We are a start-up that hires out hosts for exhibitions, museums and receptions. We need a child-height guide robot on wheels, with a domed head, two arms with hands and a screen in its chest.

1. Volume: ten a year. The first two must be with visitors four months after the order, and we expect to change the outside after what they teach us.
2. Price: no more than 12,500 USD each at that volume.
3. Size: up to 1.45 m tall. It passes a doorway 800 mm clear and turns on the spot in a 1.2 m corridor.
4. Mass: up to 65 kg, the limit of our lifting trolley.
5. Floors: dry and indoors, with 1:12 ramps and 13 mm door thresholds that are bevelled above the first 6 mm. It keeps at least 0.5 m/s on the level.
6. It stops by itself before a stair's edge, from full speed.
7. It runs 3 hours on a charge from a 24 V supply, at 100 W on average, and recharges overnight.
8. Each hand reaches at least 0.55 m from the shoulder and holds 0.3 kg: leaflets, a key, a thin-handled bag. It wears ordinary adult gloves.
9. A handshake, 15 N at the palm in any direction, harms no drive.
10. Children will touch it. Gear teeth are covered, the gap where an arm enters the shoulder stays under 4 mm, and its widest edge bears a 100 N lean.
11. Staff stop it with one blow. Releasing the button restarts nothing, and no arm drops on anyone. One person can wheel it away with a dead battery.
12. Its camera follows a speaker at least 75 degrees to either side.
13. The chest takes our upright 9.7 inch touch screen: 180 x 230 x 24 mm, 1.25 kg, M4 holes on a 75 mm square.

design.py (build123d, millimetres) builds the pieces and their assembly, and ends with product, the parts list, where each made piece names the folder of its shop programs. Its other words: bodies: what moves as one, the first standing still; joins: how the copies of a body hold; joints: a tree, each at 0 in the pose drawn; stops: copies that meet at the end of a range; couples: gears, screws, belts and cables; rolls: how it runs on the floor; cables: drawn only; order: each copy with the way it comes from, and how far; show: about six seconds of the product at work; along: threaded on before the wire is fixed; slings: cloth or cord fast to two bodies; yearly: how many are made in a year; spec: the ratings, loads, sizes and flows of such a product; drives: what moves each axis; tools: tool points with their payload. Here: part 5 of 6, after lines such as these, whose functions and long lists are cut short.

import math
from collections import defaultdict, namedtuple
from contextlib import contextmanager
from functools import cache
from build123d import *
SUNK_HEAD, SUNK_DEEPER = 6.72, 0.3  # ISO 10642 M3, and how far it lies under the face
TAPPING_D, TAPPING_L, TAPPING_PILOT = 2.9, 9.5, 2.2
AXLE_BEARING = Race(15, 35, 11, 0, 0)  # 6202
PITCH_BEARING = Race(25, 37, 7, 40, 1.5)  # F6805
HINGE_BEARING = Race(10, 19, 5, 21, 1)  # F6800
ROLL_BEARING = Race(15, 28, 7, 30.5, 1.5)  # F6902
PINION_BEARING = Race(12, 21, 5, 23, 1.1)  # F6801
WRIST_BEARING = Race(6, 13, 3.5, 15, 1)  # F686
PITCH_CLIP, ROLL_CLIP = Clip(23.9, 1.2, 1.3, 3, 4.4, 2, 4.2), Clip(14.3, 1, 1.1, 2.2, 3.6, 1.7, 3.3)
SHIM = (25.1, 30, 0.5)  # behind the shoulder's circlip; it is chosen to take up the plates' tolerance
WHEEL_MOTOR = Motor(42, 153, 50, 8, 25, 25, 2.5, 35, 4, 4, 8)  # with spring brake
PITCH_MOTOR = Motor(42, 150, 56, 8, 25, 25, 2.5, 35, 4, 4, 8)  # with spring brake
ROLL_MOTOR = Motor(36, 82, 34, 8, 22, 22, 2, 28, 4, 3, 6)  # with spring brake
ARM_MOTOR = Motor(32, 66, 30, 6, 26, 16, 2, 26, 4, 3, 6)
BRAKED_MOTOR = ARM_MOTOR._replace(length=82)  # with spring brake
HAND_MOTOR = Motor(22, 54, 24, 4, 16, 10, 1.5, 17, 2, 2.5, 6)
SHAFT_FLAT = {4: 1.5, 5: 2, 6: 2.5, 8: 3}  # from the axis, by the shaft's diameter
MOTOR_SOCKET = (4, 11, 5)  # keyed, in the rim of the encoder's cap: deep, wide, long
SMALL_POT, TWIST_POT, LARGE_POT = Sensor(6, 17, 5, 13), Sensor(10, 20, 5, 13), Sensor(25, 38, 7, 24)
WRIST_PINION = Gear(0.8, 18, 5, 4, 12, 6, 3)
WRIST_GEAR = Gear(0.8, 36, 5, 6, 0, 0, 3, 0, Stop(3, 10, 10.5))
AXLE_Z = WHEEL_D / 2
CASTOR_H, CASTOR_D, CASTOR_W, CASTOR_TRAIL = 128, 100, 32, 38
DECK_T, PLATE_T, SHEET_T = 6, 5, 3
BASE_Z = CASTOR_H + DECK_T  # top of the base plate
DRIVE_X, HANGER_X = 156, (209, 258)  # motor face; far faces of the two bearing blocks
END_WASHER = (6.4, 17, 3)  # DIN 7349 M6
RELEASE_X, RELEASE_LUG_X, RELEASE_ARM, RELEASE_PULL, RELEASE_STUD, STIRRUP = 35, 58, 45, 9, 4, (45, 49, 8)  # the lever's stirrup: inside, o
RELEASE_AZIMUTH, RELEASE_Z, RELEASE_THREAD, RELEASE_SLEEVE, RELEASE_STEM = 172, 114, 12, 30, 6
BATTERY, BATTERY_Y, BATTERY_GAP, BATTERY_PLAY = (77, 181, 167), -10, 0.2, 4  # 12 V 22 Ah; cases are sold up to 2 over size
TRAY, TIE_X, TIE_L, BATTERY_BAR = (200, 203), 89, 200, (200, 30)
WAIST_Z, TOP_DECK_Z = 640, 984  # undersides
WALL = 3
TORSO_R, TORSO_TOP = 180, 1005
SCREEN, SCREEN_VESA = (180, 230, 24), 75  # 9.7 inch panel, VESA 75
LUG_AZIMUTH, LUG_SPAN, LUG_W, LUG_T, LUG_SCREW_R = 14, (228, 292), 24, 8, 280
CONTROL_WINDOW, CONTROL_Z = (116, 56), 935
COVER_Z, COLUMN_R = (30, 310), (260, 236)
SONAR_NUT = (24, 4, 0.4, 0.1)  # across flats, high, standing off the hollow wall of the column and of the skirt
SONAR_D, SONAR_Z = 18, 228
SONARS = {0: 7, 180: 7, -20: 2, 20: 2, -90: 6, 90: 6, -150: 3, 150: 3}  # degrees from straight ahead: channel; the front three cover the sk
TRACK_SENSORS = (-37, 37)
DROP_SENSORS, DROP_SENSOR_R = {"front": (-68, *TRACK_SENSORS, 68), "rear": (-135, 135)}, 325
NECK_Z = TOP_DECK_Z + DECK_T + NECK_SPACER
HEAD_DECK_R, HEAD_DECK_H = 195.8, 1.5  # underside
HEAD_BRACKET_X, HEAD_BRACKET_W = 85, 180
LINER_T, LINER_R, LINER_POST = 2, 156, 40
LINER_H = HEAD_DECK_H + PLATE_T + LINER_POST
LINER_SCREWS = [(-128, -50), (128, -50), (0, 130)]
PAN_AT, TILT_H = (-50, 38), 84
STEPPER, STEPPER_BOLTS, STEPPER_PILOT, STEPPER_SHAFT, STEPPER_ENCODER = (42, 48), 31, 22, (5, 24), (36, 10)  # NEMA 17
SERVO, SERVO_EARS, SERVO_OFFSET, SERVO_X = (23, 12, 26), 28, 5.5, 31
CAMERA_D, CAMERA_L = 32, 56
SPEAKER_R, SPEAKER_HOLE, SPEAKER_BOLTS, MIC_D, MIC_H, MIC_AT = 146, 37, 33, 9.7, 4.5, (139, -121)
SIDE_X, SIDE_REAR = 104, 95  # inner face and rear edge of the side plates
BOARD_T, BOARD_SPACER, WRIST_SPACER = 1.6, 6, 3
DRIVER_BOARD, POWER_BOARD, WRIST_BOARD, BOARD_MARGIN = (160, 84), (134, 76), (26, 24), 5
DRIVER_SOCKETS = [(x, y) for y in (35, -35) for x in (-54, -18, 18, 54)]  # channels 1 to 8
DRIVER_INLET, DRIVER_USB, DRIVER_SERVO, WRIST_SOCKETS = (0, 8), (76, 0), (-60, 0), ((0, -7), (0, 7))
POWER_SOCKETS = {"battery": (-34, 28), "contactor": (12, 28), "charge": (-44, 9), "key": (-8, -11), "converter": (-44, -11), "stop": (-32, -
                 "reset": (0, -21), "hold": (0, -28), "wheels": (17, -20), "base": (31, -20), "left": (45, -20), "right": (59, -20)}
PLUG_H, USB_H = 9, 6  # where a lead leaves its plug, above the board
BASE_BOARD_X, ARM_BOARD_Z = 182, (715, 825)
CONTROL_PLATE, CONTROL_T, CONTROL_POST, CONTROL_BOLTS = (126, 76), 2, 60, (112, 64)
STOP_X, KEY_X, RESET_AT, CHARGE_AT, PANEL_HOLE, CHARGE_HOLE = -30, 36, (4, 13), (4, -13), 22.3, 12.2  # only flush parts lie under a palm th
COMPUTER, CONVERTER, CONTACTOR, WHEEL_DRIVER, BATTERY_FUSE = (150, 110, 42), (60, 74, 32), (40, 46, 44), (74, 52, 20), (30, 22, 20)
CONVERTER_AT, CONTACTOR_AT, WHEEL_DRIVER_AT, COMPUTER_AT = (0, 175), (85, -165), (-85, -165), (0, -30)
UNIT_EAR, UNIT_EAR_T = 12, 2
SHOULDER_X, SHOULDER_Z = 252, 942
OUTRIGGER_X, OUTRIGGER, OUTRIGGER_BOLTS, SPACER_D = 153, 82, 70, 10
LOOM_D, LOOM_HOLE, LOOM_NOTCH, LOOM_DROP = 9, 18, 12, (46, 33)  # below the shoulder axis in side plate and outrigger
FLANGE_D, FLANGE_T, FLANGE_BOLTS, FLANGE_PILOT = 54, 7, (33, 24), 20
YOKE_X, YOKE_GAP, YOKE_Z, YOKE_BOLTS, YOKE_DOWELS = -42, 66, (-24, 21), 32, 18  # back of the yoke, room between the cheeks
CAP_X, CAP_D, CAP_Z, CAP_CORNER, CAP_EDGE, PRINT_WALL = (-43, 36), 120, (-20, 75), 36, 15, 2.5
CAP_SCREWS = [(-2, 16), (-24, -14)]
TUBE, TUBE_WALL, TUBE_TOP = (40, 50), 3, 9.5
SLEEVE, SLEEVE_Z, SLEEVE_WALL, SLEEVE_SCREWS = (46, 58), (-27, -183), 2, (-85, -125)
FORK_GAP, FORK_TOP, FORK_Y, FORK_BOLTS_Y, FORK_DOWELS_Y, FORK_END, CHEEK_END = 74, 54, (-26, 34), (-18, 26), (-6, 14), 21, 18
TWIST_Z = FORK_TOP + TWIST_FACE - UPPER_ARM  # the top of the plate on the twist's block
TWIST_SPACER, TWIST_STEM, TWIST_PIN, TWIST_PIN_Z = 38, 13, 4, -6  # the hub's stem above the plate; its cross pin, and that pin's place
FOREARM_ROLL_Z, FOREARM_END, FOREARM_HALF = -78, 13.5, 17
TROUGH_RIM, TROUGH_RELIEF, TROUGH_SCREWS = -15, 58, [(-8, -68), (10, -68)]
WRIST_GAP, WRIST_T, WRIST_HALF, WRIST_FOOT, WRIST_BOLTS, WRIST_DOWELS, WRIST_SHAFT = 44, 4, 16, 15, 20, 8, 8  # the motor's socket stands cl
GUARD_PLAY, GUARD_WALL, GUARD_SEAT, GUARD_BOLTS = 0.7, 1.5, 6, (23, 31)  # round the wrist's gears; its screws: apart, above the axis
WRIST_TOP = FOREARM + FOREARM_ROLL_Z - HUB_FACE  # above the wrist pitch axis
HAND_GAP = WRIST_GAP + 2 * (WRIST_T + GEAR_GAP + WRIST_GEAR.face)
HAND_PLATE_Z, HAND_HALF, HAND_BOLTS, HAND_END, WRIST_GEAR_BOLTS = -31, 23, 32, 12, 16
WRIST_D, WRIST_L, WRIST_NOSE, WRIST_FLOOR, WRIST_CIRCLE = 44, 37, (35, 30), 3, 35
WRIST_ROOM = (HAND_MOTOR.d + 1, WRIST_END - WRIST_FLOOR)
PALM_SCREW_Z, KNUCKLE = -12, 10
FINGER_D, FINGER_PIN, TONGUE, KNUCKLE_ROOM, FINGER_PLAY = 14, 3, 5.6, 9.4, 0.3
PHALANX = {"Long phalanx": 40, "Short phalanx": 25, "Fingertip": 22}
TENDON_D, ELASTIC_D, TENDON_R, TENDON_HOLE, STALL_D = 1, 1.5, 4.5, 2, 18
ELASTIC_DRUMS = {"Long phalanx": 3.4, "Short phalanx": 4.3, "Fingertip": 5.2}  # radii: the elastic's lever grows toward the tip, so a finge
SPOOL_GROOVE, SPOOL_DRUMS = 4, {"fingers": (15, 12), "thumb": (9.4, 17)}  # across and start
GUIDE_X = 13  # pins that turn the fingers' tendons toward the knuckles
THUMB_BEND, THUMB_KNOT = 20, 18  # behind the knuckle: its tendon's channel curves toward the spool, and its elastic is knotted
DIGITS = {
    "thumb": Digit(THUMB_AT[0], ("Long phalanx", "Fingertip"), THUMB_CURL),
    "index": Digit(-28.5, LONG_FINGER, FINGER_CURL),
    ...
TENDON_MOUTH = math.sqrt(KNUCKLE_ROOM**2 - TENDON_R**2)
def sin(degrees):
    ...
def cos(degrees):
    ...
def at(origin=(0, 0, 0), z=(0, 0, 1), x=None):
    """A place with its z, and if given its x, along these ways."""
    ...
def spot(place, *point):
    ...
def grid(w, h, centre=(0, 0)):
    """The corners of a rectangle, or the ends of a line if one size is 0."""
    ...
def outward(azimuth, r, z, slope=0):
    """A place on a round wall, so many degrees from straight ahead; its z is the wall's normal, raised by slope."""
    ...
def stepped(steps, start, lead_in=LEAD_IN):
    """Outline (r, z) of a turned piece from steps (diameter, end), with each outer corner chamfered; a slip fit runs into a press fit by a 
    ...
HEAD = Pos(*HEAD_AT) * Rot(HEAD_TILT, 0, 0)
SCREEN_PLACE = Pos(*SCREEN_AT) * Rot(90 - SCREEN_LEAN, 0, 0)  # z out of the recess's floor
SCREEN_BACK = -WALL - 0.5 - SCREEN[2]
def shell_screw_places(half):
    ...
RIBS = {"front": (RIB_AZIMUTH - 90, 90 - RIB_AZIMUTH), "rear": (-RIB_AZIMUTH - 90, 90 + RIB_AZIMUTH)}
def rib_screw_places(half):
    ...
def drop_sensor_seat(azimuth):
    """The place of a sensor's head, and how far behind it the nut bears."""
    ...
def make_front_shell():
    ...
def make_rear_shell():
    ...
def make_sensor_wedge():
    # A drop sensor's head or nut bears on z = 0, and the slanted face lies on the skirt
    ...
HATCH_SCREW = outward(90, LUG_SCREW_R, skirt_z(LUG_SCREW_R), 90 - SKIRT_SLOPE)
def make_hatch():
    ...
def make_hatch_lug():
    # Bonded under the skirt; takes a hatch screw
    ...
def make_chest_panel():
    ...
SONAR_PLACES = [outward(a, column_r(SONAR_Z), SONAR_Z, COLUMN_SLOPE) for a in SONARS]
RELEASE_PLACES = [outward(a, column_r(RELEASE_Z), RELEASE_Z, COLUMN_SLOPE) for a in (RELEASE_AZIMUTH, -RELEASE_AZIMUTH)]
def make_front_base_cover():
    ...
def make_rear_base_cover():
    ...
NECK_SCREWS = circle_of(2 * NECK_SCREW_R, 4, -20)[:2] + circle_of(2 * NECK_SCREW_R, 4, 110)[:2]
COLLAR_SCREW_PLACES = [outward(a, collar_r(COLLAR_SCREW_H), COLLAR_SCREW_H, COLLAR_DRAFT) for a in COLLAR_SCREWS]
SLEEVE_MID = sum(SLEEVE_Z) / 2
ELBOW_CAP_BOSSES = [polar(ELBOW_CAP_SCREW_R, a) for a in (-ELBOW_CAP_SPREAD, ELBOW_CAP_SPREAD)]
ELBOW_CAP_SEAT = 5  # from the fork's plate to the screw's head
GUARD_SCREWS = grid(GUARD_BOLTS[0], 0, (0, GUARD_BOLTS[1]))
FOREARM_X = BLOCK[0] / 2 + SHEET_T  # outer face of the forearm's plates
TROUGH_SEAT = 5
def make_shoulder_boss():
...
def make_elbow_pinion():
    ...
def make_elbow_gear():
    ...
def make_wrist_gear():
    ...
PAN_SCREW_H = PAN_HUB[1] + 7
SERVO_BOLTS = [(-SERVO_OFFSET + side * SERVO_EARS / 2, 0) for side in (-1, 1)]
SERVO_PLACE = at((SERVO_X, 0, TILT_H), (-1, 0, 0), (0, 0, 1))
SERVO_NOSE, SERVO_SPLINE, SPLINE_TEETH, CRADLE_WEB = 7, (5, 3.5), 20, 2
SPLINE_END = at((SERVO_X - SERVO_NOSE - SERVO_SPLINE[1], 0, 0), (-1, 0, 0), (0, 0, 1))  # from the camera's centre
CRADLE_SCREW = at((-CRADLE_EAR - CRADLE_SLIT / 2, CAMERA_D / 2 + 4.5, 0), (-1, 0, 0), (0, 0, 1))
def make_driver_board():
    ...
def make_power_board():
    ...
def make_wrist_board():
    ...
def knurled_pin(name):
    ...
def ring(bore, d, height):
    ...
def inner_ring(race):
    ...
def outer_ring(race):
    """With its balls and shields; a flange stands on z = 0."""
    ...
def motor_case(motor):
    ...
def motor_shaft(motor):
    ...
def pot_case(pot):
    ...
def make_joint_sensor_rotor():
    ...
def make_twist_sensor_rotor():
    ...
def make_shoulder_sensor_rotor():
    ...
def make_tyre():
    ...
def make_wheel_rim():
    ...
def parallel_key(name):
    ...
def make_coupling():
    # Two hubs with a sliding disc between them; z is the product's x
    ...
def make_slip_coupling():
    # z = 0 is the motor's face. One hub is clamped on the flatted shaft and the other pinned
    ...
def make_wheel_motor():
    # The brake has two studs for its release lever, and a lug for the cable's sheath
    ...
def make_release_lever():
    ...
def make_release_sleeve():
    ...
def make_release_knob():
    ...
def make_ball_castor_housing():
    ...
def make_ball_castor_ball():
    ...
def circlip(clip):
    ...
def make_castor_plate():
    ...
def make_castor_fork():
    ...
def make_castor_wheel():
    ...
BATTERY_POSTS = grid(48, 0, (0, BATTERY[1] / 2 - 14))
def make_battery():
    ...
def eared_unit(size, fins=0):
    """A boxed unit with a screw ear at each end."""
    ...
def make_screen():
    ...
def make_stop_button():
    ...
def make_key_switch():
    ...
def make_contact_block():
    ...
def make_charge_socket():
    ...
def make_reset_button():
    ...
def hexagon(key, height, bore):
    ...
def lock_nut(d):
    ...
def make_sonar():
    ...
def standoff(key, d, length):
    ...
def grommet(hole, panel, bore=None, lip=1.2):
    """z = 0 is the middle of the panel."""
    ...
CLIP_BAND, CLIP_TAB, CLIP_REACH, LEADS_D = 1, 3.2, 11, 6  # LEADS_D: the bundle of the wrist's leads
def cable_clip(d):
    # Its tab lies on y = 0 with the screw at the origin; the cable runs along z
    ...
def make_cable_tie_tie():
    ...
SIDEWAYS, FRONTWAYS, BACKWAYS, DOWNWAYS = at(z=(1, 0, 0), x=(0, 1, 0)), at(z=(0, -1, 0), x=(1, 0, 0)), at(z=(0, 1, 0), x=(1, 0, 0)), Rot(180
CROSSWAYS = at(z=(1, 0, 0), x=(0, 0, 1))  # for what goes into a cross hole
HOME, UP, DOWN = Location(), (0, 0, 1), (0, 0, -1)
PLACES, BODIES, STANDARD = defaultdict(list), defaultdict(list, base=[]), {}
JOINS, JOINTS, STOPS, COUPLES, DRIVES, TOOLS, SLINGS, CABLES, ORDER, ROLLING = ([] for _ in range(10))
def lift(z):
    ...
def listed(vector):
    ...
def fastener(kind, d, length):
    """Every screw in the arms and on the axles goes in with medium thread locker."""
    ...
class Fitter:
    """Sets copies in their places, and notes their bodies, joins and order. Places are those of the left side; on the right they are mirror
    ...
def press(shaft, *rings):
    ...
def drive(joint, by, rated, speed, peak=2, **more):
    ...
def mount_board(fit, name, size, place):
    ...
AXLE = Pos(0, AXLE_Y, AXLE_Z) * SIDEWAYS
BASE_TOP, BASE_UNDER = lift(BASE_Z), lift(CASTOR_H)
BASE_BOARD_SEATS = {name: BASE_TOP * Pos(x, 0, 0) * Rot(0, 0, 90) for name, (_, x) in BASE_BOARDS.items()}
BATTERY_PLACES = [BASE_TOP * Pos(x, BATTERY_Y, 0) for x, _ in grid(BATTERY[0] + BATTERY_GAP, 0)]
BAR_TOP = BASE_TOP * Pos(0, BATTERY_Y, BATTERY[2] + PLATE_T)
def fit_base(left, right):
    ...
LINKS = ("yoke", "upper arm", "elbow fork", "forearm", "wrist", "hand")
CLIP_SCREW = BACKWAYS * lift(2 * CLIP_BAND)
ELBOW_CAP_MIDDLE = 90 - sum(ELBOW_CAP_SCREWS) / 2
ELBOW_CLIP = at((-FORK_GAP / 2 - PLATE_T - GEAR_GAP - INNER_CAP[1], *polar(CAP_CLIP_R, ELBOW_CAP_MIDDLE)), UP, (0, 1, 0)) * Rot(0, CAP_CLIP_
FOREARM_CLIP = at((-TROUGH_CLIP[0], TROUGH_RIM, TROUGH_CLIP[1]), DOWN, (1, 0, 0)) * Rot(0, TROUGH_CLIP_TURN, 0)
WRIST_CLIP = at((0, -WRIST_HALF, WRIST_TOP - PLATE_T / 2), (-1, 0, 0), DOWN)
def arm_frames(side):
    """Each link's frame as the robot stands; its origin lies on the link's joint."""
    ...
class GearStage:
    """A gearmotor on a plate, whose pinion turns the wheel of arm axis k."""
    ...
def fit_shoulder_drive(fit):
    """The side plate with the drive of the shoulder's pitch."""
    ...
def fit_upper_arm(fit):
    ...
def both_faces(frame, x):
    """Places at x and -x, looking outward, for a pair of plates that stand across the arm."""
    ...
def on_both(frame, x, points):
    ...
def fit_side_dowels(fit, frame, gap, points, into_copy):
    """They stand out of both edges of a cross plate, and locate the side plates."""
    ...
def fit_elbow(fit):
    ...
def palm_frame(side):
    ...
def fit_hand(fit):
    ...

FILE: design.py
def fit_wrist(fit):
    arm, hand = arm_frames(fit.side), fit.named("hand")
    fit.body = fit.named("wrist")
    with fit.group(fit.named("wrist base"), arm.wrist, DOWN):
        fit_side_dowels(fit, arm.wrist, WRIST_GAP, WRIST_SIDE_DOWELS, fit.plate("Wrist base", arm.wrist * lift(WRIST_TOP - PLATE_T / 2)))
    fit.caps(3, 10, arm.wrist * lift(WRIST_TOP - PLATE_T) * DOWNWAYS, HUB_SCREWS)
    outer, inner = both_faces(arm.wrist, WRIST_GAP / 2)
    shaft_place = arm.hand * SIDEWAYS
    gear_place = shaft_place * lift(HAND_GAP / 2 - WRIST_GEAR.face) * Rot(0, 0, WRIST_STOP)
    stage = GearStage(fit, 5, "Hand motor", HAND_MOTOR, outer * Pos(*WRIST_MOTOR_AT, 0), WRIST_T, gear_place, WRIST_GEAR, WRIST_PINION)
    screws = on_both(arm.wrist, WRIST_GAP / 2 + WRIST_T, WRIST_SIDE_BOLTS)
    with fit.group(fit.named("wrist motor plate"), outer, travel=70):
        side = fit.plate("Wrist motor plate", outer * lift(WRIST_T / 2))
        rings = [fit.bearing("Wrist bearing", outer * lift(-WRIST_BEARING.flange_t), side, hand)]
        stage.fit_motor(8, 180)
    fit.buttons(3, 10, screws[:2])
    shaft = fit.put("Wrist shaft", shaft_place, DOWN, 80, hand)
    with fit.group(fit.named("wrist sensor plate"), inner, travel=30):
        side = fit.plate("Wrist sensor plate", outer * lift(-WRIST_GAP - WRIST_T / 2))
        rings.append(fit.bearing("Wrist bearing", inner * lift(-WRIST_BEARING.flange_t), side, hand))
    fit.buttons(3, 10, screws[2:])
    press(shaft, *rings, fit.sensor("Joint sensor", SMALL_POT, inner * lift(WRIST_T), hand))
    fit.put("Lead clip", arm.wrist * WRIST_CLIP, (0, 1, 0), 15, flip="z")
    fit.buttons(3, 8, arm.wrist * WRIST_CLIP * CLIP_SCREW)
    stage.fit_pinion("Wrist pinion")
    wrist, fit.body = fit.body, hand
    screws = on_both(arm.hand, HAND_GAP / 2 + SHEET_T, [(0, 0)] + HAND_SIDE_BOLTS)
    with fit.group(fit.named("hand gear"), outer, travel=30):
        fit.plate("Hand side", shaft_place * lift((HAND_GAP + SHEET_T) / 2))
        fit.put("Wrist guard", outer * lift(WRIST_T), DOWN, 20, wrist, "x")
        gear = stage.fit_wheel("Wrist gear", DOWN, 15)
        fit.buttons(3, 8, shaft_place * lift(HAND_GAP / 2 + SHEET_T), WRIST_GEAR_SCREWS)
    fit.buttons(3, 10, outer * lift(WRIST_T + GUARD_SEAT), GUARD_SCREWS, body=wrist)
    fit.plate("Hand side", shaft_place * lift(-(HAND_GAP + SHEET_T) / 2), DOWN)
    fit.buttons(3, 8, screws[::3])
    with fit.group(fit.named("hand"), arm.hand, DOWN):
        fit_hand(fit)
    fit.buttons(3, 8, screws[1:3] + screws[4:])
    stage.connect(gear, 1.5, 90)

def fit_arm(fit):
    arm = arm_frames(fit.side)
    with fit.group(fit.named("arm"), arm.yoke, (1, 0, 0), 200, fit.named("upper arm")):
        fit_upper_arm(fit)
        fit_elbow(fit)
        fit_wrist(fit)
        fit.body = fit.named("forearm")
        fit.put("Forearm trough", arm.forearm, (0, 1, 0), 80, flip="x")
        fit.caps(3, 8, on_both(arm.forearm, FOREARM_X + TROUGH_SEAT, TROUGH_SCREWS))
        fit.body = fit.named("elbow fork")
        for name, face, turn in zip(("Outer elbow cap", "Inner elbow cap"), both_faces(arm.fork, FORK_GAP / 2 + PLATE_T), (ELBOW_CAP_MIDDLE, -ELBOW_CAP_MIDDLE)):
            fit.put(name, face * Rot(0, 0, turn))
            fit.caps(3, 10, face * Rot(0, 0, turn) * lift(ELBOW_CAP_SEAT), ELBOW_CAP_BOSSES)
        for link, place in (("elbow fork", arm.fork * ELBOW_CLIP), ("forearm", arm.forearm * FOREARM_CLIP)):
            fit.put("Loom clip", place, (0, 1, 0), 15, fit.named(link), "z")
            fit.fasten("Tapping screw", TAPPING_D, TAPPING_L, place * CLIP_SCREW, body=fit.named(link))
    fit.body = fit.named("yoke")
    flange = arm.yoke * SIDEWAYS * lift(YOKE_X + DECK_T)
    for x, y in grid(*FLANGE_BOLTS)[::-1]:  # they come up between yoke and tube
        screw = fit.set(fastener("Button screw", 4, 12), flange * Pos(x, y, 0))
        fit.steps.append({"put": [screw], "path": [listed(fit.way(flange, move)) for move in ((0, 0, 12.3), (0, -55 - y, 0), (-400, 0, 0))]})
    fit.put("Upper arm cover", arm.upper * lift(SLEEVE_MID), (1, 0, 0), 60, fit.named("upper arm"))
    fit.buttons(3, 6, [arm.upper * face * lift(SLEEVE[1] / 2 - 1) for face in (FRONTWAYS, Rot(0, 0, 180) * FRONTWAYS)], [(0, z) for z in SLEEVE_SCREWS], body=fit.named("upper arm"))
    fit.put(f"{fit.side.title()} shoulder cap", arm.yoke, (1, 0, 0), 100, flip="x")
    fit.buttons(3, 25, arm.yoke * FRONTWAYS * lift(CAP_D / 2 - 2), CAP_SCREWS)
    fit.body = "base"


# ---------------------------------------------------------------- torso
WAIST_TOP, TOP_DECK_TOP = lift(WAIST_Z + DECK_T), lift(TOP_DECK_Z + DECK_T)
REAR_FACE = at((0, SIDE_REAR + SHEET_T, 0), (0, 1, 0), (-1, 0, 0))
CONTROL_FACE = REAR_FACE * Pos(0, CONTROL_Z, CONTROL_POST + CONTROL_T)
ARM_BOARD_SEATS = [REAR_FACE * Pos(0, z, 0) for z in ARM_BOARD_Z]


def fit_torso(left, right):
    fit = left
    with fit.group("torso frame"):
        fit.plate("Waist deck", WAIST_TOP * lift(-DECK_T / 2))
        fit.put("Computer", WAIST_TOP * Pos(*COMPUTER_AT, 0))
        fit.buttons(4, 8, WAIST_TOP * lift(UNIT_EAR_T), unit_bolts(COMPUTER, COMPUTER_AT))
        for side in (left, right):
            with side.group(side.named("shoulder drive"), way=(1, 0, 0), travel=220):
                fit_shoulder_drive(side)
        fit.caps(4, 12, lift(WAIST_Z) * DOWNWAYS, [(x, -y) for x, y in SIDE_BOLTS])
        fit.plate("Skirt rib", [Rot(0, 0, azimuth - 90) * FRONTWAYS for half in RIBS.values() for azimuth in half], (0, -1, 0))
        fit.caps(4, 16, WAIST_TOP, RIB_BOLTS)
        screen = SCREEN_PLACE * lift(SCREEN_BACK)
        with fit.group("screen", screen):
            fit.plate("Screen plate", screen * lift(-SHEET_T / 2))
            fit.put("Screen", screen)
            fit.buttons(4, 10, screen * lift(-SHEET_T) * DOWNWAYS, grid(SCREEN_VESA, SCREEN_VESA))
        fit.buttons(4, 10, screen, SCREEN_PLATE_BOLTS)
        with fit.group("rear panel", REAR_FACE):
            fit.plate("Rear plate", REAR_FACE * lift(-SHEET_T / 2))
            for place in ARM_BOARD_SEATS:
                mount_board(fit, "Driver board", DRIVER_BOARD, place)
            fit.put("Control post", [REAR_FACE * Pos(x, z, 0) for x, z in CONTROL_POSTS])
            fit.buttons(4, 8, REAR_FACE * lift(-SHEET_T) * Rot(0, 180, 0), CONTROL_POSTS)
            with fit.group("controls", CONTROL_FACE, travel=70):
                fit.plate("Control plate", CONTROL_FACE * lift(-CONTROL_T / 2))
                for name, x in (("Stop button", STOP_X), ("Key switch", KEY_X)):
                    fit.put(name, CONTROL_FACE * Pos(x, 0, 0), travel=20)
                    fit.put("Contact block", CONTROL_FACE * Pos(x, 0, -CONTROL_T), DOWN, 20)
                for name, point in (("Reset button", RESET_AT), ("Charge socket", CHARGE_AT)):
                    fit.put(name, CONTROL_FACE * Pos(*point, 0), travel=25)
                    fit.put("Socket nut", CONTROL_FACE * Pos(*point, -CONTROL_T) * DOWNWAYS, travel=60)
            fit.buttons(4, 8, CONTROL_FACE, grid(*CONTROL_BOLTS))
        fit.buttons(4, 10, REAR_FACE, REAR_PLATE_BOLTS)
    fit.caps(5, 16, WAIST_TOP, POST_PLACES)
    with fit.group("top deck"):
        fit.plate("Top deck", TOP_DECK_TOP * lift(-DECK_T / 2))
        fit.plate("Head bracket", [SIDEWAYS * lift(x) for x in (-HEAD_BRACKET_X, HEAD_BRACKET_X)], (0, 1, 0))
        fit.caps(4, 12, lift(TOP_DECK_Z) * DOWNWAYS, HEAD_DECK_BOLTS)
    fit.caps(4, 12, TOP_DECK_TOP, SIDE_BOLTS)
    fit_shell(fit, "front")


def fit_shell(fit, half):
    way = -1 if half == "front" else 1
    with fit.group(f"{half} shell", way=(0, way, 0), travel=400):
        shell = fit.put(f"{half.title()} shell", HOME)
        glued = fit.put("Hatch lug", [Rot(0, 0, way * LUG_AZIMUTH), Rot(0, 0, 180 - way * LUG_AZIMUTH)], DOWN, 25)
        if half == "front":
            glued.append(fit.put("Chest panel", HOME, (0, 1, 0), 80))
        for azimuth in DROP_SENSORS[half]:
            head, grip = drop_sensor_seat(azimuth)
            nut = head * lift(-grip) * DOWNWAYS
            if azimuth in TRACK_SENSORS:
                with fit.group(f"{'left' if azimuth > 0 else 'right'} track sensor", head, travel=40):
                    fit.put("Drop sensor", head)
                    fit.put("Sensor wedge", head, DOWN, 25)
                fit.put("Sensor wedge", nut, travel=22)
            else:
                fit.put("Drop sensor", head)
            fit.put("Sonar nut", nut, travel=22)
        JOINS.extend([piece, shell, "glue"] for piece in glued)
    fit.buttons(4, 10, shell_screw_places(half) + rib_screw_places(half))


def close_torso(fit):
    """The back stays open until the looms of arms and head are laid in and plugged."""
    fit_shell(fit, "rear")
    for turn in (0, 180):
        fit.put("Hatch", Rot(0, 0, turn))
        fit.fasten("Tapping screw", TAPPING_D, TAPPING_L, [Rot(0, 0, turn + a) * HATCH_SCREW for a in (-LUG_AZIMUTH, LUG_AZIMUTH)])


# ---------------------------------------------------------------- head
HEAD_UNDER, HEAD_TOP = HEAD * lift(HEAD_DECK_H), HEAD * lift(HEAD_DECK_H + PLATE_T)
PAN = HEAD * Pos(*PAN_AT, 0)


def fit_camera(fit):
    face, servo, eye = PAN * lift(HEAD_DECK_H), PAN * SERVO_PLACE, PAN * lift(TILT_H)
    stepper = fit.motor("Pan stepper", face, face, "pan")
    fit.buttons(3, 8, face * lift(PLATE_T), grid(STEPPER_BOLTS, STEPPER_BOLTS))
    with fit.group("camera unit", PAN, body="pan"):
        fit.put("Pan bracket", PAN)
        case, spline = fit.unit([("Tilt servo", servo), ("Tilt servo spline", servo, "tilt")], travel=30)
        fit.fasten("Tapping screw", 2.2, 6.5, servo * lift(2), SERVO_BOLTS)
        cradle = fit.put("Camera cradle", eye, (-1, 0, 0), 20, "tilt")
        fit.put(fastener("Cap screw", 2, 6), eye * SPLINE_END * lift(CRADLE_WEB), travel=45, body="tilt")
        JOINS.extend([[fit.put("Camera", eye, body="tilt"), cradle, "clamp"], [cradle, spline, "press"]])
        fit.fasten("Tapping screw", 2.2, 9.5, eye * CRADLE_SCREW, body="tilt")
    fit.fasten("Tapping screw", TAPPING_D, TAPPING_L, PAN * Pos(SHAFT_FLAT[STEPPER_SHAFT[0]] + TAPPING_L, 0, PAN_SCREW_H) * CROSSWAYS, body="pan")
    fit.hinge("head pan", "base", "pan", face, range=[-90, 90])
    fit.hinge("head tilt", "pan", "tilt", eye, (1, 0, 0), range=[-25, 25])
    drive("head pan", stepper, 0.5, 60, 1)
    drive("head tilt", (case, spline), 0.15, 60)


def fit_head(fit):
    fit.put("Neck spacer", [TOP_DECK_TOP * Pos(x, y, 0) for x, y in NECK_SCREWS])
    fit.put("Neck band", HOME, travel=160)
    fit.buttons(4, 25, lift(NECK_Z + WALL), NECK_SCREWS)
    with fit.group("head deck", HEAD, travel=80):
        deck = fit.plate("Head deck", HEAD_TOP * lift(-PLATE_T / 2))
        fit.put("Speaker", [HEAD_TOP * Pos(x, y, 0) for x, y in SPEAKER_PLACES])
        fit.buttons(3, 6, HEAD_TOP * lift(2), SPEAKER_SCREWS)
        JOINS.append([fit.put("Microphone", HEAD_TOP * Pos(*MIC_AT, -MIC_H)), deck, "glue"])
        fit_camera(fit)
        fit.put("Liner post", [HEAD_TOP * Pos(x, y, 0) for x, y in LINER_SCREWS])
        fit.buttons(3, 10, HEAD_UNDER * Rot(0, 180, 0), LINER_SCREWS)
    fit.caps(4, 12, HEAD_TOP, HEAD_DECK_BOLTS)
    fit.put("Head liner", HEAD * lift(LINER_H), travel=90)
    fit.buttons(3, 8, HEAD * lift(LINER_H + LINER_T), LINER_SCREWS)
    with fit.group("dome", HEAD, travel=150):
        dome = fit.put("Dome", HEAD)
        JOINS.extend([[fit.put("Hood", HEAD, (0, -1, -2), 60), dome, "glue"], [fit.put("Collar", HEAD, travel=200), dome, "glue"]])
    fit.fasten("Countersunk screw", 3, 8, [HEAD * place * lift(-SUNK_DEEPER) for place in COLLAR_SCREW_PLACES])


LEFT, RIGHT = Fitter("left"), Fitter("right")
fit_base(LEFT, RIGHT)
fit_torso(LEFT, RIGHT)
fit_arm(LEFT)
fit_arm(RIGHT)
fit_head(LEFT)
close_torso(LEFT)


# ---------------------------------------------------------------- cables
X, Y, Z = Vector(1, 0, 0), Vector(0, 1, 0), Vector(0, 0, 1)
SLEEVED, DATA, RED, YELLOW, BLACK_CORE = "black rubber", "grey rubber", "red plastic", "#c98a2b plastic", "black plastic"
POWER_SEAT, BASE_DRIVER_SEAT = BASE_BOARD_SEATS.values()
PLUG_TOP, USB_TOP = (BOARD_SPACER + BOARD_T + height for height in (PLUG_H, USB_H))


def along(fit, body, place, *points):
    """Points (x, y, z) of a cable on one body; a fourth value is the way that it runs there."""
    return [(fit.named(body), fit.point(place, *p[:3]), fit.way(place, p[3]).normalized() if p[3:] else None) for p in points]


def free(*points, place=HOME):
    return along(LEFT, "base", place, *points)


def backwards(stretch):
    return [(body, p, way and -way) for body, p, way in stretch[::-1]]


def plug(board, xy, rise=0):
    """Where a cable leaves a plug on a board, and how far it then runs straight."""
    return free((*xy, PLUG_TOP, Z), *[(*xy, PLUG_TOP + rise, Z)] * bool(rise), place=board)


def cable(d, colour, *stretches):
    route, points = [point for stretch in stretches for point in stretch], []
    for before, (body, p, way), after in zip(route[:1] + route, route, route[1:] + route[-1:]):
        way = way or sum((step.normalized() for step in (p - before[1], after[1] - p) if step.length), Vector())
        points.append([body, listed(p), listed(way.normalized())])
    CABLES.append({"d": d, "finish": colour, "through": points})


def tie(fit, *stretches):
    """Ties round the cable laid last, at these of its points; their heads stand forward."""
    points = [listed(p) for stretch in stretches for _, p, _ in stretch]
    for body, p, way in (entry for entry in CABLES[-1]["through"] if entry[1] in points):
        across_it = Vector(way).cross(X * fit.sign / 2 + Y)
        PLACES["Cable tie"].append(at(p, across_it.cross(Vector(way)), across_it))
        BODIES[body].append(f"Cable tie-{len(PLACES['Cable tie'])}")
        ORDER.append({"put": BODIES[body][-1:], "in_place": "tied"})


def twin(colour, *stretches):
    """Two single cores side by side."""
    for shift, finish in ((0.8, colour), (-0.8, BLACK_CORE)):
        cable(1.5, finish, [(body, p + X * shift, way) for stretch in stretches for body, p, way in stretch])


def motor_socket(motor):
    """Where a lead leaves a motor's plug: from the axis, and behind the face."""
    return 0.9 * motor.d / 2 - MOTOR_SOCKET[0], motor.length - MOTOR_SOCKET[2] / 2


def power(socket, rise=0):
    return plug(POWER_SEAT, POWER_SOCKETS[socket], rise)


def computer_port(k):
    """The ports lie in a row on the computer's back."""
    return free((COMPUTER_AT[0] + 11 * (k - 6), COMPUTER_AT[1] + COMPUTER[1] / 2, WAIST_Z + DECK_T + 22, Y))


def lay_power():
    lug_y, lug_z = BATTERY_Y + BATTERY_POSTS[0][1], BASE_Z + BATTERY[2]
    lugs = [place.position.X + x for place in BATTERY_PLACES for x, _ in BATTERY_POSTS]
    for x in lugs[1:3]:
        cable(4, RED, free((x, lug_y, lug_z, Z), (0.8 * x, lug_y - 24, lug_z + 22, -Y)), free((x / 2, BATTERY_FUSE[1] / 2, BATTERY_FUSE[2] / 2, -Y), place=BAR_TOP))
    for x, colour, pole, high in ((lugs[3], RED, 3.6, 335), (lugs[0], SLEEVED, -3.6, 365)):
        socket = (POWER_SOCKETS["battery"][0] + pole, POWER_SOCKETS["battery"][1])
        cable(4, colour, free((x, lug_y, lug_z, Z), (105, 10 + 4 * pole, high)), backwards(plug(POWER_SEAT, socket, 130)))
    top = BASE_Z + CONTACTOR[2]
    for d, socket, dy, high in ((6, "contactor", 10, 225), (3, "coil", -12, 240), (3, "hold", -2, 252)):
        cable(d, SLEEVED, power(socket, 30), free((170 + 15 * (d < 5), -110, high), (CONTACTOR_AT[0], CONTACTOR_AT[1] + dy, top, -Z)))
    top = BASE_Z + CONVERTER[2] / 2
    cable(4, SLEEVED, power("converter", 50), free((172, 60, 255), (70, 205, 200), (15, CONVERTER_AT[1] + CONVERTER[1] / 2, top, -Y - Z * 0.3)))
    cable(4, SLEEVED, computer_port(0), free((-64, 58, 640, -Z), (-50, 105, 400), (-20, 112, 190), (-15, CONVERTER_AT[1] - CONVERTER[1] / 2, top, Y)))
    cable(5, SLEEVED, power("base", 50), free((120, 130, 275), (-120, 130, 275)), backwards(plug(BASE_DRIVER_SEAT, DRIVER_INLET, 50)))
    for side, board, x in zip(("right", "left"), ARM_BOARD_SEATS, (10, 22)):
        end = spot(board, *DRIVER_INLET, 0)
        cable(5, SLEEVED, power(side, 120), free((x + 95, 120, 420), (x, 142, WAIST_Z, Z), (x * 0.7, 150, end.Z - 40, Z)), backwards(plug(board, DRIVER_INLET)))
    back = -CONTROL_T - 44
    for socket, (x, y), depth, lane in (("stop", (STOP_X, 0), back, 68), ("key", (KEY_X, 0), back, 62), ("charge", CHARGE_AT, -18, 56), ("reset", RESET_AT, -18, 34)):
        cable(3.5, SLEEVED, power(socket, 150), free((lane + 30, 45, 480), (lane, 74, WAIST_Z, Z), ((lane - x) / 2, 76, 860, Z), (-x, SIDE_REAR + 2, CONTROL_Z + 0.7 * y, Y)),
              free((x, y, depth, Z), place=CONTROL_FACE))


def lay_base():
    driver = BASE_TOP * Pos(*WHEEL_DRIVER_AT, WHEEL_DRIVER[2])
    cable(5, SLEEVED, power("wheels", 70), free((170, -95, 275), (30, -160, 250)), free((0, -15, 0, -Z), place=driver))
    cable(3, SLEEVED, power("brakes", 70), free((180, -105, 285), (30, -172, 262)), free((14, -15, 0, -Z), place=driver))
    cable(4, DATA, computer_port(12), free((52, 56, 640, -Z), (20, -60, 470), (-80, -150, 270)), free((-25, 10, 0, -Z), place=driver))
    out, back = motor_socket(WHEEL_MOTOR)
    for fit, x in ((LEFT, 3), (RIGHT, -3)):
        cable(5, SLEEVED, free((25 - 2 * x, 12 - 2 * x, 0, Z), place=driver), free((-30, -142 - x, 192 + 2 * x), (x, BASE_CABLE_HOLE[1], BASE_Z, -Z), (x, BASE_CABLE_HOLE[1], CASTOR_H - 4, -Z)),
              along(fit, "base", AXLE, (out, 0, DRIVE_X - back, -X - Y * 0.3)))
    for k, ((azimuth, channel), place) in enumerate(zip(SONARS.items(), SONAR_PLACES)):
        (x, y), step = DRIVER_SOCKETS[channel - 1], 60
        ring = [outward(a, 198, SONAR_Z + 18 + 3 * k).position for a in (range(-50, azimuth - 19, step) if -90 < azimuth < 150 else range(-130, azimuth % -360 + 19, -step))]
        cable(3, SLEEVED, plug(BASE_DRIVER_SEAT, (x + 4 * (-1) ** k, y), 45), free(*map(tuple, ring)), free((0, 0, -22, Z), place=place))
    for k, azimuth in enumerate(sorted(DROP_SENSORS["front"] + DROP_SENSORS["rear"])):  # round the batteries and over the base cover's rim
        (x, y), ring = DRIVER_SOCKETS[0 if azimuth < 0 else 3], range(-60, azimuth - 19, 35) if abs(azimuth) < 90 else range(-120, azimuth % -360 + 19, -35)
        bow = [outward(a, 195, COVER_Z[1] + 3 * k).position for a in ring] + [outward(azimuth, r, COVER_Z[1] + rise).position for r, rise in ((235, 25), (295, 32))]
        cable(3, SLEEVED, plug(BASE_DRIVER_SEAT, (x + 4 * (k % 3 - 1), y), 110), free(*map(tuple, bow)), free((0, 0, -22, Z), place=drop_sensor_seat(azimuth)[0]))
    for fit in (LEFT, RIGHT):  # the sheath of a brake's release cable passes above the castors' wheels; its wire runs on to the lever
        sheath = (along(fit, "base", RELEASE_PLACES[0], (0, 0, -RELEASE_SLEEVE, -Z)) + along(fit, "base", HOME, (RELEASE_X, 60, RELEASE_Z, -Y), (100, -70, AXLE_Z + 4, -Y))
                  + along(fit, "base", AXLE, (RELEASE_ARM, 0, RELEASE_LUG_X, -Z)))
        cable(5, SLEEVED, sheath)
        cable(1.5, "bright steel", along(fit, "release knob", RELEASE_PLACES[0], (0, 0, 4 - RELEASE_SLEEVE, -Z)), sheath, along(fit, "release lever", AXLE, (RELEASE_ARM, 0, RELEASE_X + SHEET_T / 2, -Z)))
    cable(4, DATA, computer_port(1), free((-50, 62, 640, -Z), (-95, 100, 420), (-178, 135, 230)), free((DRIVER_USB[0] + 30, 0, USB_TOP, -X), (*DRIVER_USB, USB_TOP, -X), place=BASE_DRIVER_SEAT))


def lay_head():
    def from_base(socket, x):
        return plug(BASE_DRIVER_SEAT, socket, 140) + free((x - 36, 40, 470), (x, 74, WAIST_Z, Z), (x, 74, TOP_DECK_Z + DECK_T, Z))

    def on_pan(*points):
        return [("pan", spot(PAN, *point), None) for point in points]

    rise = HEAD_DECK_H + PLATE_T
    for socket, x, pin in ((DRIVER_SOCKETS[4], -52, -3), (DRIVER_SOCKETS[7], -46, 3)):
        cable(3.5, SLEEVED, from_base(socket, x), free((pin, -STEPPER[0] / 2 - 18, -60), (pin, -STEPPER[0] / 2, HEAD_DECK_H - STEPPER[1] + 6, Y), place=PAN))
    # The leads of servo and camera hang in a loop beside the pan axis.
    cable(3, SLEEVED, from_base(DRIVER_SERVO, -40), free((20, 62, HEAD_DECK_H - 30), (28, 55, rise, Z), (22, 78, 30), (-25, 92, 30), place=HEAD),
          on_pan((10, 34, 36), (SERVO_X + 16, 8, 48), (SERVO_X + 16, 0, TILT_H - SERVO_OFFSET - SERVO[0] / 2)))
    cable(3, DATA, computer_port(3), free((-24, 50, 700), (-14, 74, 800, Z), (-14, 74, TOP_DECK_Z + DECK_T, Z)), free((12, 75, rise, Z), (2, 100, 22), (-40, 104, 22), place=HEAD),
          on_pan((-16, 36, 32), (-4, 18, 44)), [("tilt", spot(PAN, 0, 8, TILT_H - CAMERA_L / 2 + 2.2), None)])
    ends = [(x, y, rise - 18) for x, y in SPEAKER_PLACES] + [(*MIC_AT, rise - MIC_H)]
    for k, (x, y, z) in enumerate(ends):
        lane = 8 * k - 8
        cable(2.5, DATA, computer_port(4 + k), free((12 * k - 18, 45, 710), (lane, -20, 820), (lane, -76, 930, Z), (lane, -76, TOP_DECK_Z + DECK_T, Z), (x * 0.55, -118, 1040)),
              free((x, y, z, Z), place=HEAD))
    cable(6, SLEEVED, computer_port(7), free((18, 48, 692, Z), (24, 10, 735), (27, -55, 765)), free((25, -76, SCREEN_BACK, Z), place=SCREEN_PLACE))


def lay_tendons(fit):
    """A tendon of braided nylon (350 N) on the palm's side closes each digit; it stretches when its digit is held up, so that the others close on.
    A shock cord on the back, knotted in the palm and set to 3 N, opens it. Both are set by their knots in the fingertip."""
    palm, bend, channel = palm_frame(fit.side), (FINGER_PIN + TENDON_D) / 2, thumb_channel()
    for digit, (x, links, _) in DIGITS.items():
        drum, way, knuckle = "thumb" if digit == "thumb" else "fingers", math.copysign(1, x), palm * knuckle_place(digit)
        y, z, guide = -way * (SPOOL_DRUMS[drum][0] + TENDON_D) / 2, drum_level(drum), way * GUIDE_X
        spool, knot = along(fit, "grip", palm, (0, y, z, X * way)), KNUCKLE + 6
        if digit == "thumb":
            spool, knot = spool + along(fit, "hand", palm, *[(*channel @ u, -(channel % u)) for u in (0.8, 0.4, 0)]), THUMB_KNOT
        else:
            spool += along(fit, "hand", palm, (guide, y, z, X * way), (guide + way * bend * cos(30), y, z - bend * sin(30))) + along(fit, "hand", knuckle, (0, TENDON_R, knot, -Z))
        for d, finish, side, route in ((TENDON_D, "white plastic", TENDON_R, spool), (ELASTIC_D, SLEEVED, -TENDON_R, along(fit, "hand", knuckle, (0, -TENDON_R, knot, -Z)))):
            place, on = knuckle, "hand"
            for k, name in enumerate(links):
                link, over_drum = f"{digit} {k + 1}", [(0, -ELASTIC_DRUMS[name] - d / 2, 0, -Z)] * (side < 0)
                route += along(fit, on, place, (0, side, TENDON_MOUTH, -Z)) + along(fit, link, place, *over_drum, (0, side, -TENDON_MOUTH, -Z))
                place, on = place * lift(-PHALANX[name]), link
            cable(d, finish, route, along(fit, on, place, (0, side, FINGER_D / 2 + 2, -Z)))


# The loom's bows between its clips: a point on the link above the joint and one on the link below. The elbow's is as long in both arms, and lies as each is bent.
TWIST_BOW = ((-27, -4, -116), (-62, 39, 77))
ELBOW_BOW = {"left": ((-64, -9, -5), (-61, -21, -55)), "right": ((-64, -6, -2), (-58, -20, -66))}

def lay_arm(fit, board, port, lanes):
    """lanes: the heights at which the USB lead, the pitch motor's lead and the loom pass the rear plate's slots."""
    arm, s, height, slot = arm_frames(fit.side), fit.sign, board.position.Z, REAR_CABLE_SLOTS[1][0]
    sockets = sorted(DRIVER_SOCKETS, key=lambda socket: (s * socket[0], socket[1]))  # from the shoulder inward

    def inside(*points):
        return along(fit, "base", HOME, *points)

    def on(link, *points):
        return along(fit, link, arm[LINKS.index(link)], *points)

    cable(3.5, DATA, computer_port(port), free((-45, 58, 705), (-slot, SIDE_REAR, lanes[0], Y), (-slot - 16, 116, (height + lanes[0]) / 2)), free((*DRIVER_USB, USB_TOP, -X), place=board))
    out, back = motor_socket(PITCH_MOTOR)
    tail = SIDE_X - back
    cable(4, SLEEVED, plug(board, sockets[0]), inside((72, 138, (height - 35 + lanes[1]) / 2), (slot, SIDE_REAR + SHEET_T, lanes[1], -Y), (40, 60, 870),
                                                      (tail, s * PITCH_CENTRES, SHOULDER_Z - out, Z)))
    brake = lanes[1] + 9
    cable(2, SLEEVED, plug(board, sockets[1], 10), inside((76, 136, (height + 35 + brake) / 2), (slot, SIDE_REAR + SHEET_T, brake, -Y), (50, 56, 880),
                                                          (tail, s * PITCH_CENTRES + 4, SHOULDER_Z - out, Z)))
    cable(2.5, SLEEVED, plug(board, sockets[1]), inside((95, 128, height + 45), (136, 62, 905), (140, 24, 922), (OUTRIGGER_X - 4, 14, SHOULDER_Z - 13, Z - Y)))

    def clipped(link, place, d=LOOM_D):
        return along(fit, link, arm[LINKS.index(link)] * place, *[(CLIP_REACH, d / 2 + CLIP_BAND, z, Z) for z in (-5, 5)])

    # The loom: a loop behind the shoulder gives it length for pitch and roll, and a bow under the upper arm's clip for the twist.
    # From its clip on the inner cap it lies flat across the elbow's axis, long enough for the straight arm, and it ends in a clip on the forearm.
    loom_z, clip = SHOULDER_Z - LOOM_DROP[1], (-TUBE[0] / 2 - LOOM_D / 2 - CLIP_BAND, -CLIP_REACH)
    loop = inside((TORSO_R - 17, 0, loom_z, X), (199, 11, 875, Y * 0.3 - Z), (194, 56, 845, Y), (196, 104, 885, Z), (200, 68, 921, -Y))
    root, hanging = inside((55, 150, (height + 35 + lanes[2]) / 2, X)), on("upper arm", (-31, -5, -60))
    upper, bow = on("upper arm", (*clip, LOOM_CLIP_Z + 5, -Z), (*clip, LOOM_CLIP_Z - 5, -Z)), on("upper arm", TWIST_BOW[0]) + on("elbow fork", TWIST_BOW[1])
    elbow, forearm, (over_cap, over_rim) = backwards(clipped("elbow fork", ELBOW_CLIP)), clipped("forearm", FOREARM_CLIP), ELBOW_BOW[fit.side]
    cable(LOOM_D, SLEEVED, plug(board, sockets[3]), root, inside((slot, SIDE_REAR + SHEET_T, lanes[2], -Y), (56, 44, 866), (SIDE_X - 6, 0, SHOULDER_Z - LOOM_DROP[0], X),
                                                              (SIDE_X + 10, 0, SHOULDER_Z - LOOM_DROP[0], X), (OUTRIGGER_X - 2, 0, loom_z, X)),
          loop, on("yoke", (-46, 22, -40)), hanging, upper, bow, elbow, on("elbow fork", over_cap), on("forearm", over_rim), forearm)
    tie(fit, loop[1:2], hanging, bow[:1])
    # Leads that branch from the loom at its clips, each with a plug at its motor or sensor; the first is that of the arm's three brakes.
    cable(2, SLEEVED, plug(board, sockets[1]), free((sockets[1][0] + 14 * s, sockets[1][1], 38), place=board), root)
    for x, y in sockets[2:3] + sockets[4:]:
        cable(3, SLEEVED, plug(board, (x, y)), free((0.7 * x - 10 * s, 0.8 * y, 42), place=board), root)
    upper, elbow, end = ([(body, p, None)] for body, p, _ in (upper[0], elbow[0], forearm[1]))
    # Those of the shoulder's roll cross to the yoke in front of its axis, with a bow for the raised arm.
    (out, back), (x, z) = motor_socket(ROLL_MOTOR), ROLL_MOTOR_AT
    cable(3, SLEEVED, upper, on("upper arm", (-35, -24, -58), (-33, -41, -36), (-10, -49, -18)), on("yoke", (-7, -50, -1), (x, YOKE_GAP / 2 - back, z - out, Z)))
    cable(2, SLEEVED, upper, on("upper arm", (-33, -21, -56), (-31, -35, -32), (-9, -42, -25)), on("yoke", (0, -41, -SMALL_POT.d / 2, Z)))
    # Those of the twist stay on the upper arm.
    out, back = motor_socket(BRAKED_MOTOR)
    gap = TUBE[1] / 2 - TUBE_WALL - 2.5  # between the twist's motor and the tube's front wall
    cable(3, SLEEVED, upper, on("upper arm", (-23, 2, -62), (-30, 0, TUBE_CABLE_Z - 10, Z), (-TUBE[0] / 2, 0, TUBE_CABLE_Z, X), (-out, 0, TUBE_CABLE_Z, X)))
    cable(2, SLEEVED, upper, on("upper arm", (-23, -14, -60), (-30, -5, TUBE_CABLE_Z - 4, Z), (-TUBE[0] / 2, -1, TUBE_CABLE_Z + 5, X), (-4, -10, TUBE_CABLE_Z + 6), (0, -gap, TUBE_CABLE_Z - 6, -Z),
                                (0, -gap, TWIST_Z - 1, -Z), (0, -TWIST_POT.ears - 2.5, TWIST_Z - SHEET_T - 3, Y)))
    y, z = ELBOW_MOTOR_AT
    cable(3, SLEEVED, elbow, on("elbow fork", (-64, 12, 39), (-62, -22, 38), (-48, -40, 38), (-32, -31, 33), (-33, -12, z), (FORK_GAP / 2 - back, y - 17, z, Y), (FORK_GAP / 2 - back, y - out, z, Y)))
    cable(2, SLEEVED, elbow, on("elbow fork", (-66, 14, 35), (-61, -26, 32), (-48, -47, 28), (-39, -38, 16), (-45, -20, 4), (-45, -SMALL_POT.d / 2, 4, Y)))
    out, back = motor_socket(ARM_MOTOR)
    cable(3, SLEEVED, end, on("forearm", (-26, -32, -97), (-14, -38, -76), (-4, -34, -30), (0, -out, FOREARM_ROLL_Z + back, Y)))
    out, back = motor_socket(HAND_MOTOR)
    rolling = end + on("forearm", (-42, -44, -110), (-30, -62, -114)) + on("wrist", (-20, -42, 30)) + backwards(clipped("wrist", WRIST_CLIP, LEADS_D))
    twin(YELLOW, rolling, on("wrist", (13, -30, 26), (-8, -38, 22), (WRIST_GAP / 2 - back, -out, WRIST_MOTOR_AT[1], Y)))
    cable(2, SLEEVED, rolling, on("wrist", (12, -26, 20), (-10, -30, 12), (-27, -22, 7), (-29, -7, 5, Y)))
    board = arm.hand * lift(HAND_PLATE_Z + PLATE_T + WRIST_SPACER + BOARD_T + 6)
    twin(YELLOW, rolling, on("wrist", (15, -27, 16), (6, -16, 3)), along(fit, "hand", board, (*WRIST_SOCKETS[0], 0, -Z)))
    wrist = palm_frame(fit.side) * lift(WRIST_L) * DOWNWAYS
    twin(RED, along(fit, "hand", board, (*WRIST_SOCKETS[1], 0, Z), (-12, 24, 6), (-24, 30, -14), (-31, 16, -20)),
         along(fit, "hand", wrist, (WRIST_D / 2, 0, WRIST_LEAD_SLOT[1] / 2, -X), (WRIST_ROOM[0] / 2 + 2, 0, WRIST_LEAD_SLOT[1] / 2, -X), (out + 2, 0, WRIST_ROOM[1] - back, Z)))


# Rails
#   24 V, 20 A from two 12 V 22 Ah batteries, with a 25 A fuse in the link between them and a 20 A fuse on the power board; the charge socket has a 5 A fuse.
#   24 V, 5 A behind the key switch feeds the converter, and through the stop button the contactor's coil. The reset button picks the contactor up and its
#   auxiliary contact holds it, so nothing restarts when the stop button is released.
#   The wheel brakes' coils (0.3 A each) and the wheel driver's enable input hang on that coil's line, so the stop button's own contact breaks them.
#   24 V for the motors behind the contactor: 15 A for the wheel driver, with a suppressor that clamps what the wheels give back at 35 V.
#   A relay that drops with the contactor passes it on, 7.5 A for each driver board. At a stop it parts the boards from the wheels and drains them through a resistor,
#   which sets the spring brakes of each arm's shoulder pitch, shoulder roll, twist and elbow, however fast the robot rolls.
#   12 V, 10 A from the converter feeds the computer, and through it the screen.
#   5 V, 1 A is made on each driver board from the motor rail, so the tilt servo stops with the motors; the board's controller lives on from its USB.
# The wheel driver runs both wheel motors (2.5 A rated, limited to 5 A, and to 2.5 A in braking), lifts their brakes, reads their encoders and caps the speed at 0.55 m/s.
# The switch on a release lever opens its brake's circuit, and the driver then stays off.
# Each driver board has eight channels: a bridge, 5 V, two encoder inputs and an angle input on one keyed plug. Its one controller hangs on the computer's USB
# and senses the motor rail; resistors hold every bridge off until it drives them.
# The bridges are limited: channels 1 to 4 to 0.85 A, 5 and 8 to 1.5 A, 6 to 0.43 A and 7 to 0.27 A.
#   Base board: 5 and 8 the pan stepper's phases (1.5 A) and its angle; 2, 3, 6 and 7 two sonars each; 1 and 4 three drop sensors each; the tilt servo has its own socket.
#   Arm boards: 5 and 8 shoulder pitch (0.85 A) and roll (0.7 A); 2 and 3 elbow and forearm roll (0.42 A); 6 wrist pitch and 7 grip (0.21 A);
#   of 1 and 4, the outer lifts the four brakes (0.6 A) and reads the shoulder's angle, and the inner runs the twist (0.42 A) and reads its angle.
#   Camera, microphone, speakers and screen hang on the computer.
lay_power()
lay_base()
lay_head()
lay_tendons(RIGHT)
lay_tendons(LEFT)
lay_arm(RIGHT, ARM_BOARD_SEATS[0], 8, (745, 708, 770))
lay_arm(LEFT, ARM_BOARD_SEATS[1], 9, (795, 770, 832))


# ================================================================ the product
def copies(name, piece):
    return [place * piece for place in PLACES[name]]


if __name__ == "__main__":
    assembly = Compound(children=[
        *copies("Base plate", make_base_plate()),  # Base plate
        *copies("Loom grommet", grommet(LOOM_HOLE, DECK_T)),  # Loom grommet
        *copies("Post", make_post()),  # Post
        *copies("Motor hanger", make_motor_hanger()),  # Motor hanger
        *copies("Wheel motor", make_wheel_motor()),  # Wheel motor
        *copies("Release lever", make_release_lever()),  # Release lever
        *copies("Release sleeve", make_release_sleeve()),  # Release sleeve
        *copies("Release knob", make_release_knob()),  # Release knob
        *copies("Wheel motor shaft", motor_shaft(WHEEL_MOTOR)),  # Wheel motor shaft
        *copies("Coupling", make_coupling()),  # Coupling
        *copies("Axle", make_axle()),  # Axle
        *copies("Axle hanger", make_axle_hanger()),  # Axle hanger
        *copies("Axle bearing outer ring", outer_ring(AXLE_BEARING)),  # Axle bearing outer ring
        *copies("Axle bearing inner ring", inner_ring(AXLE_BEARING)),  # Axle bearing inner ring
        *copies("Coupling key", parallel_key("Coupling key")),  # Coupling key
        *copies("Castor plate", make_castor_plate()),  # Castor plate
        *copies("Castor fork", make_castor_fork()),  # Castor fork
        *copies("Castor wheel", make_castor_wheel()),  # Castor wheel
        *copies("Castor nut", lock_nut(8)),  # Castor nut
        *copies("Roller leg", make_roller_leg()),  # Roller leg
        *copies("Roller cup", make_ball_castor_housing()),  # Roller cup
        *copies("Roller ball", make_ball_castor_ball()),  # Roller ball
        *copies("Battery tray", make_battery_tray()),  # Battery tray
        *copies("Battery cushion", make_battery_cushion()),  # Battery cushion
        *copies("Converter", eared_unit(CONVERTER, 7)),  # Converter
        *copies("Contactor", eared_unit(CONTACTOR)),  # Contactor
        *copies("Wheel driver", eared_unit(WHEEL_DRIVER, 9)),  # Wheel driver
        *copies("Board spacer", ring(3.2, 6, BOARD_SPACER)),  # Board spacer
        *copies("Power board", make_power_board()),  # Power board
        *copies("Driver board", make_driver_board()),  # Driver board
        *copies("Battery", make_battery()),  # Battery
        *copies("Battery bar", make_battery_bar()),  # Battery bar
        *copies("Battery fuse", eared_unit(BATTERY_FUSE)),  # Battery fuse
        *copies("Tie rod", turned(stepped([(6, 0)], -TIE_L), [])),  # Tie rod
        *copies("Tie nut", lock_nut(6)),  # Tie nut
        *copies("Front base cover", make_front_base_cover()),  # Front base cover
        *copies("Sonar", make_sonar()),  # Sonar
        *copies("Sonar nut", hexagon(*SONAR_NUT[:2], SONAR_D)),  # Sonar nut
        *copies("Rear base cover", make_rear_base_cover()),  # Rear base cover
        *copies("Wheel spacer", make_wheel_spacer()),  # Wheel spacer
        *copies("Wheel key", parallel_key("Wheel key")),  # Wheel key
        *copies("Wheel rim", make_wheel_rim()),  # Wheel rim
        *copies("Tyre", make_tyre()),  # Tyre
        *copies("Wheel washer", ring(*END_WASHER)),  # Wheel washer
        *copies("Waist deck", make_waist_deck()),  # Waist deck
        *copies("Computer", eared_unit(COMPUTER, 19)),  # Computer
        *copies("Side plate", make_side_plate()),  # Side plate
        *copies("Loom grip", grommet(LOOM_HOLE, DECK_T, LOOM_D)),  # Loom grip
        *copies("Shoulder bearing outer ring", outer_ring(PITCH_BEARING)),  # Shoulder bearing outer ring
        *copies("Shoulder bearing inner ring", inner_ring(PITCH_BEARING)),  # Shoulder bearing inner ring
        *copies("Pitch motor", motor_case(PITCH_MOTOR)),  # Pitch motor
        *copies("Pitch motor shaft", motor_shaft(PITCH_MOTOR)),  # Pitch motor shaft
        *copies("Shoulder pinion", make_shoulder_pinion()),  # Shoulder pinion
        *copies("Bridge spacer 13", ring(3.2, 6, 13)),  # Bridge spacer 13
        *copies("Bridge spacer 12", ring(3.2, 6, 12)),  # Bridge spacer 12
        *copies("Pinion bridge", make_pinion_bridge()),  # Pinion bridge
        *copies("Pinion bearing outer ring", outer_ring(PINION_BEARING)),  # Pinion bearing outer ring
        *copies("Pinion bearing inner ring", inner_ring(PINION_BEARING)),  # Pinion bearing inner ring
        *copies("Shoulder spacer", make_shoulder_spacer()),  # Shoulder spacer
        *copies("Outrigger", make_outrigger()),  # Outrigger
        *copies("Shoulder boss", make_shoulder_boss()),  # Shoulder boss
        *copies("Shoulder sensor", pot_case(LARGE_POT)),  # Shoulder sensor
        *copies("Shoulder sensor rotor", make_shoulder_sensor_rotor()),  # Shoulder sensor rotor
        *copies("Shoulder shaft", make_shoulder_shaft()),  # Shoulder shaft
        *copies("Pitch gear", make_pitch_gear()),  # Pitch gear
        *copies("Shoulder shim", ring(*SHIM)),  # Shoulder shim
        *copies("Shoulder circlip", circlip(PITCH_CLIP)),  # Shoulder circlip
        *copies("Skirt rib", make_skirt_rib()),  # Skirt rib
        *copies("Screen plate", make_screen_plate()),  # Screen plate
        *copies("Screen", make_screen()),  # Screen
        *copies("Rear plate", make_rear_plate()),  # Rear plate
        *copies("Control post", standoff(7, 4, CONTROL_POST)),  # Control post
        *copies("Control plate", make_control_plate()),  # Control plate
        *copies("Stop button", make_stop_button()),  # Stop button
        *copies("Contact block", make_contact_block()),  # Contact block
        *copies("Key switch", make_key_switch()),  # Key switch
        *copies("Charge socket", make_charge_socket()),  # Charge socket
        *copies("Reset button", make_reset_button()),  # Reset button
        *copies("Socket nut", hexagon(14, 2.5, 12)),  # Socket nut
        *copies("Top deck", make_top_deck()),  # Top deck
        *copies("Head bracket", make_head_bracket()),  # Head bracket
        *copies("Front shell", make_front_shell()),  # Front shell
        *copies("Hatch lug", make_hatch_lug()),  # Hatch lug
        *copies("Chest panel", make_chest_panel()),  # Chest panel
        *copies("Drop sensor", make_sonar()),  # Drop sensor
        *copies("Sensor wedge", make_sensor_wedge()),  # Sensor wedge
        *copies("Rear shell", make_rear_shell()),  # Rear shell
        *copies("Hatch", make_hatch()),  # Hatch
        *copies("Upper arm tube", make_upper_arm_tube()),  # Upper arm tube
        *copies("Lead grommet", grommet(TUBE_CABLE_HOLE, TUBE_WALL, lip=0.8)),  # Lead grommet
        *copies("Loom clip", cable_clip(LOOM_D)),  # Loom clip
        *copies("Lead clip", cable_clip(LEADS_D)),  # Lead clip
        *copies("Cable tie", make_cable_tie_tie()),  # Cable tie
        *copies("Twist block", make_twist_block()),  # Twist block
        *copies("Twist hub", make_twist_hub()),  # Twist hub
        *copies("Twist plate", make_twist_plate()),  # Twist plate
        *copies("Twist sensor", pot_case(TWIST_POT)),  # Twist sensor
        *copies("Twist sensor rotor", make_twist_sensor_rotor()),  # Twist sensor rotor
        *copies("Slip coupling", make_slip_coupling()),  # Slip coupling
        *copies("Twist spacer", ring(3.2, 6, TWIST_SPACER)),  # Twist spacer
        *copies("Braked arm motor", motor_case(BRAKED_MOTOR)),  # Braked arm motor
        *copies("Braked arm motor shaft", motor_shaft(BRAKED_MOTOR)),  # Braked arm motor shaft
        *copies("Bearing block", make_bearing_block()),  # Bearing block
        *copies("Roll bearing outer ring", outer_ring(ROLL_BEARING)),  # Roll bearing outer ring
        *copies("Roll bearing inner ring", inner_ring(ROLL_BEARING)),  # Roll bearing inner ring
        *copies("Roll hub", make_roll_hub()),  # Roll hub
        *copies("Hub circlip", circlip(ROLL_CLIP)),  # Hub circlip
        *copies("Motor plate", make_motor_plate()),  # Motor plate
        *copies("Arm motor", motor_case(ARM_MOTOR)),  # Arm motor
        *copies("Arm motor shaft", motor_shaft(ARM_MOTOR)),  # Arm motor shaft
        *copies("Roll shaft", make_roll_shaft()),  # Roll shaft
        *copies("Rear cheek", make_rear_cheek()),  # Rear cheek
        *copies("Hinge bearing outer ring", outer_ring(HINGE_BEARING)),  # Hinge bearing outer ring
        *copies("Hinge bearing inner ring", inner_ring(HINGE_BEARING)),  # Hinge bearing inner ring
        *copies("Roll motor", motor_case(ROLL_MOTOR)),  # Roll motor
        *copies("Roll motor shaft", motor_shaft(ROLL_MOTOR)),  # Roll motor shaft
        *copies("Yoke back", make_yoke_back()),  # Yoke back
        *copies("Front cheek", make_front_cheek()),  # Front cheek
        *copies("Joint sensor", pot_case(SMALL_POT)),  # Joint sensor
        *copies("Joint sensor rotor", make_joint_sensor_rotor()),  # Joint sensor rotor
        *copies("Roll gear", make_roll_gear()),  # Roll gear
        *copies("Fork top", make_fork_top()),  # Fork top
        *copies("Fork side", make_fork_side()),  # Fork side
        *copies("Inner fork side", make_inner_fork_side()),  # Inner fork side
        *copies("Forearm plate", make_forearm_plate()),  # Forearm plate
        *copies("Elbow block", make_elbow_block()),  # Elbow block
        *copies("Elbow shaft", make_elbow_shaft()),  # Elbow shaft
        *copies("Elbow gear", make_elbow_gear()),  # Elbow gear
        *copies("Elbow pinion", make_elbow_pinion()),  # Elbow pinion
        *copies("Wrist base", make_wrist_base()),  # Wrist base
        *copies("Wrist motor plate", make_wrist_motor_plate()),  # Wrist motor plate
        *copies("Wrist bearing outer ring", outer_ring(WRIST_BEARING)),  # Wrist bearing outer ring
        *copies("Wrist bearing inner ring", inner_ring(WRIST_BEARING)),  # Wrist bearing inner ring
        *copies("Hand motor", motor_case(HAND_MOTOR)),  # Hand motor
        *copies("Hand motor shaft", motor_shaft(HAND_MOTOR)),  # Hand motor shaft
        *copies("Wrist shaft", make_wrist_shaft()),  # Wrist shaft
        *copies("Wrist sensor plate", make_wrist_sensor_plate()),  # Wrist sensor plate
        *copies("Hand side", make_hand_side()),  # Hand side
        *copies("Wrist gear", make_wrist_gear()),  # Wrist gear
        *copies("Wrist piece", make_wrist_piece()),  # Wrist piece
        *copies("Spool", make_spool()),  # Spool
        *copies("Hand plate", make_hand_plate()),  # Hand plate
        *copies("Wrist board spacer", ring(2.2, 4, WRIST_SPACER)),  # Wrist board spacer
        *copies("Wrist board", make_wrist_board()),  # Wrist board
        *copies("Left palm", make_left_palm()),  # Left palm
        *copies("Long phalanx", make_long_phalanx()),  # Long phalanx
        *copies("Fingertip", make_fingertip()),  # Fingertip
        *copies("Finger pin", knurled_pin("Finger pin")),  # Finger pin
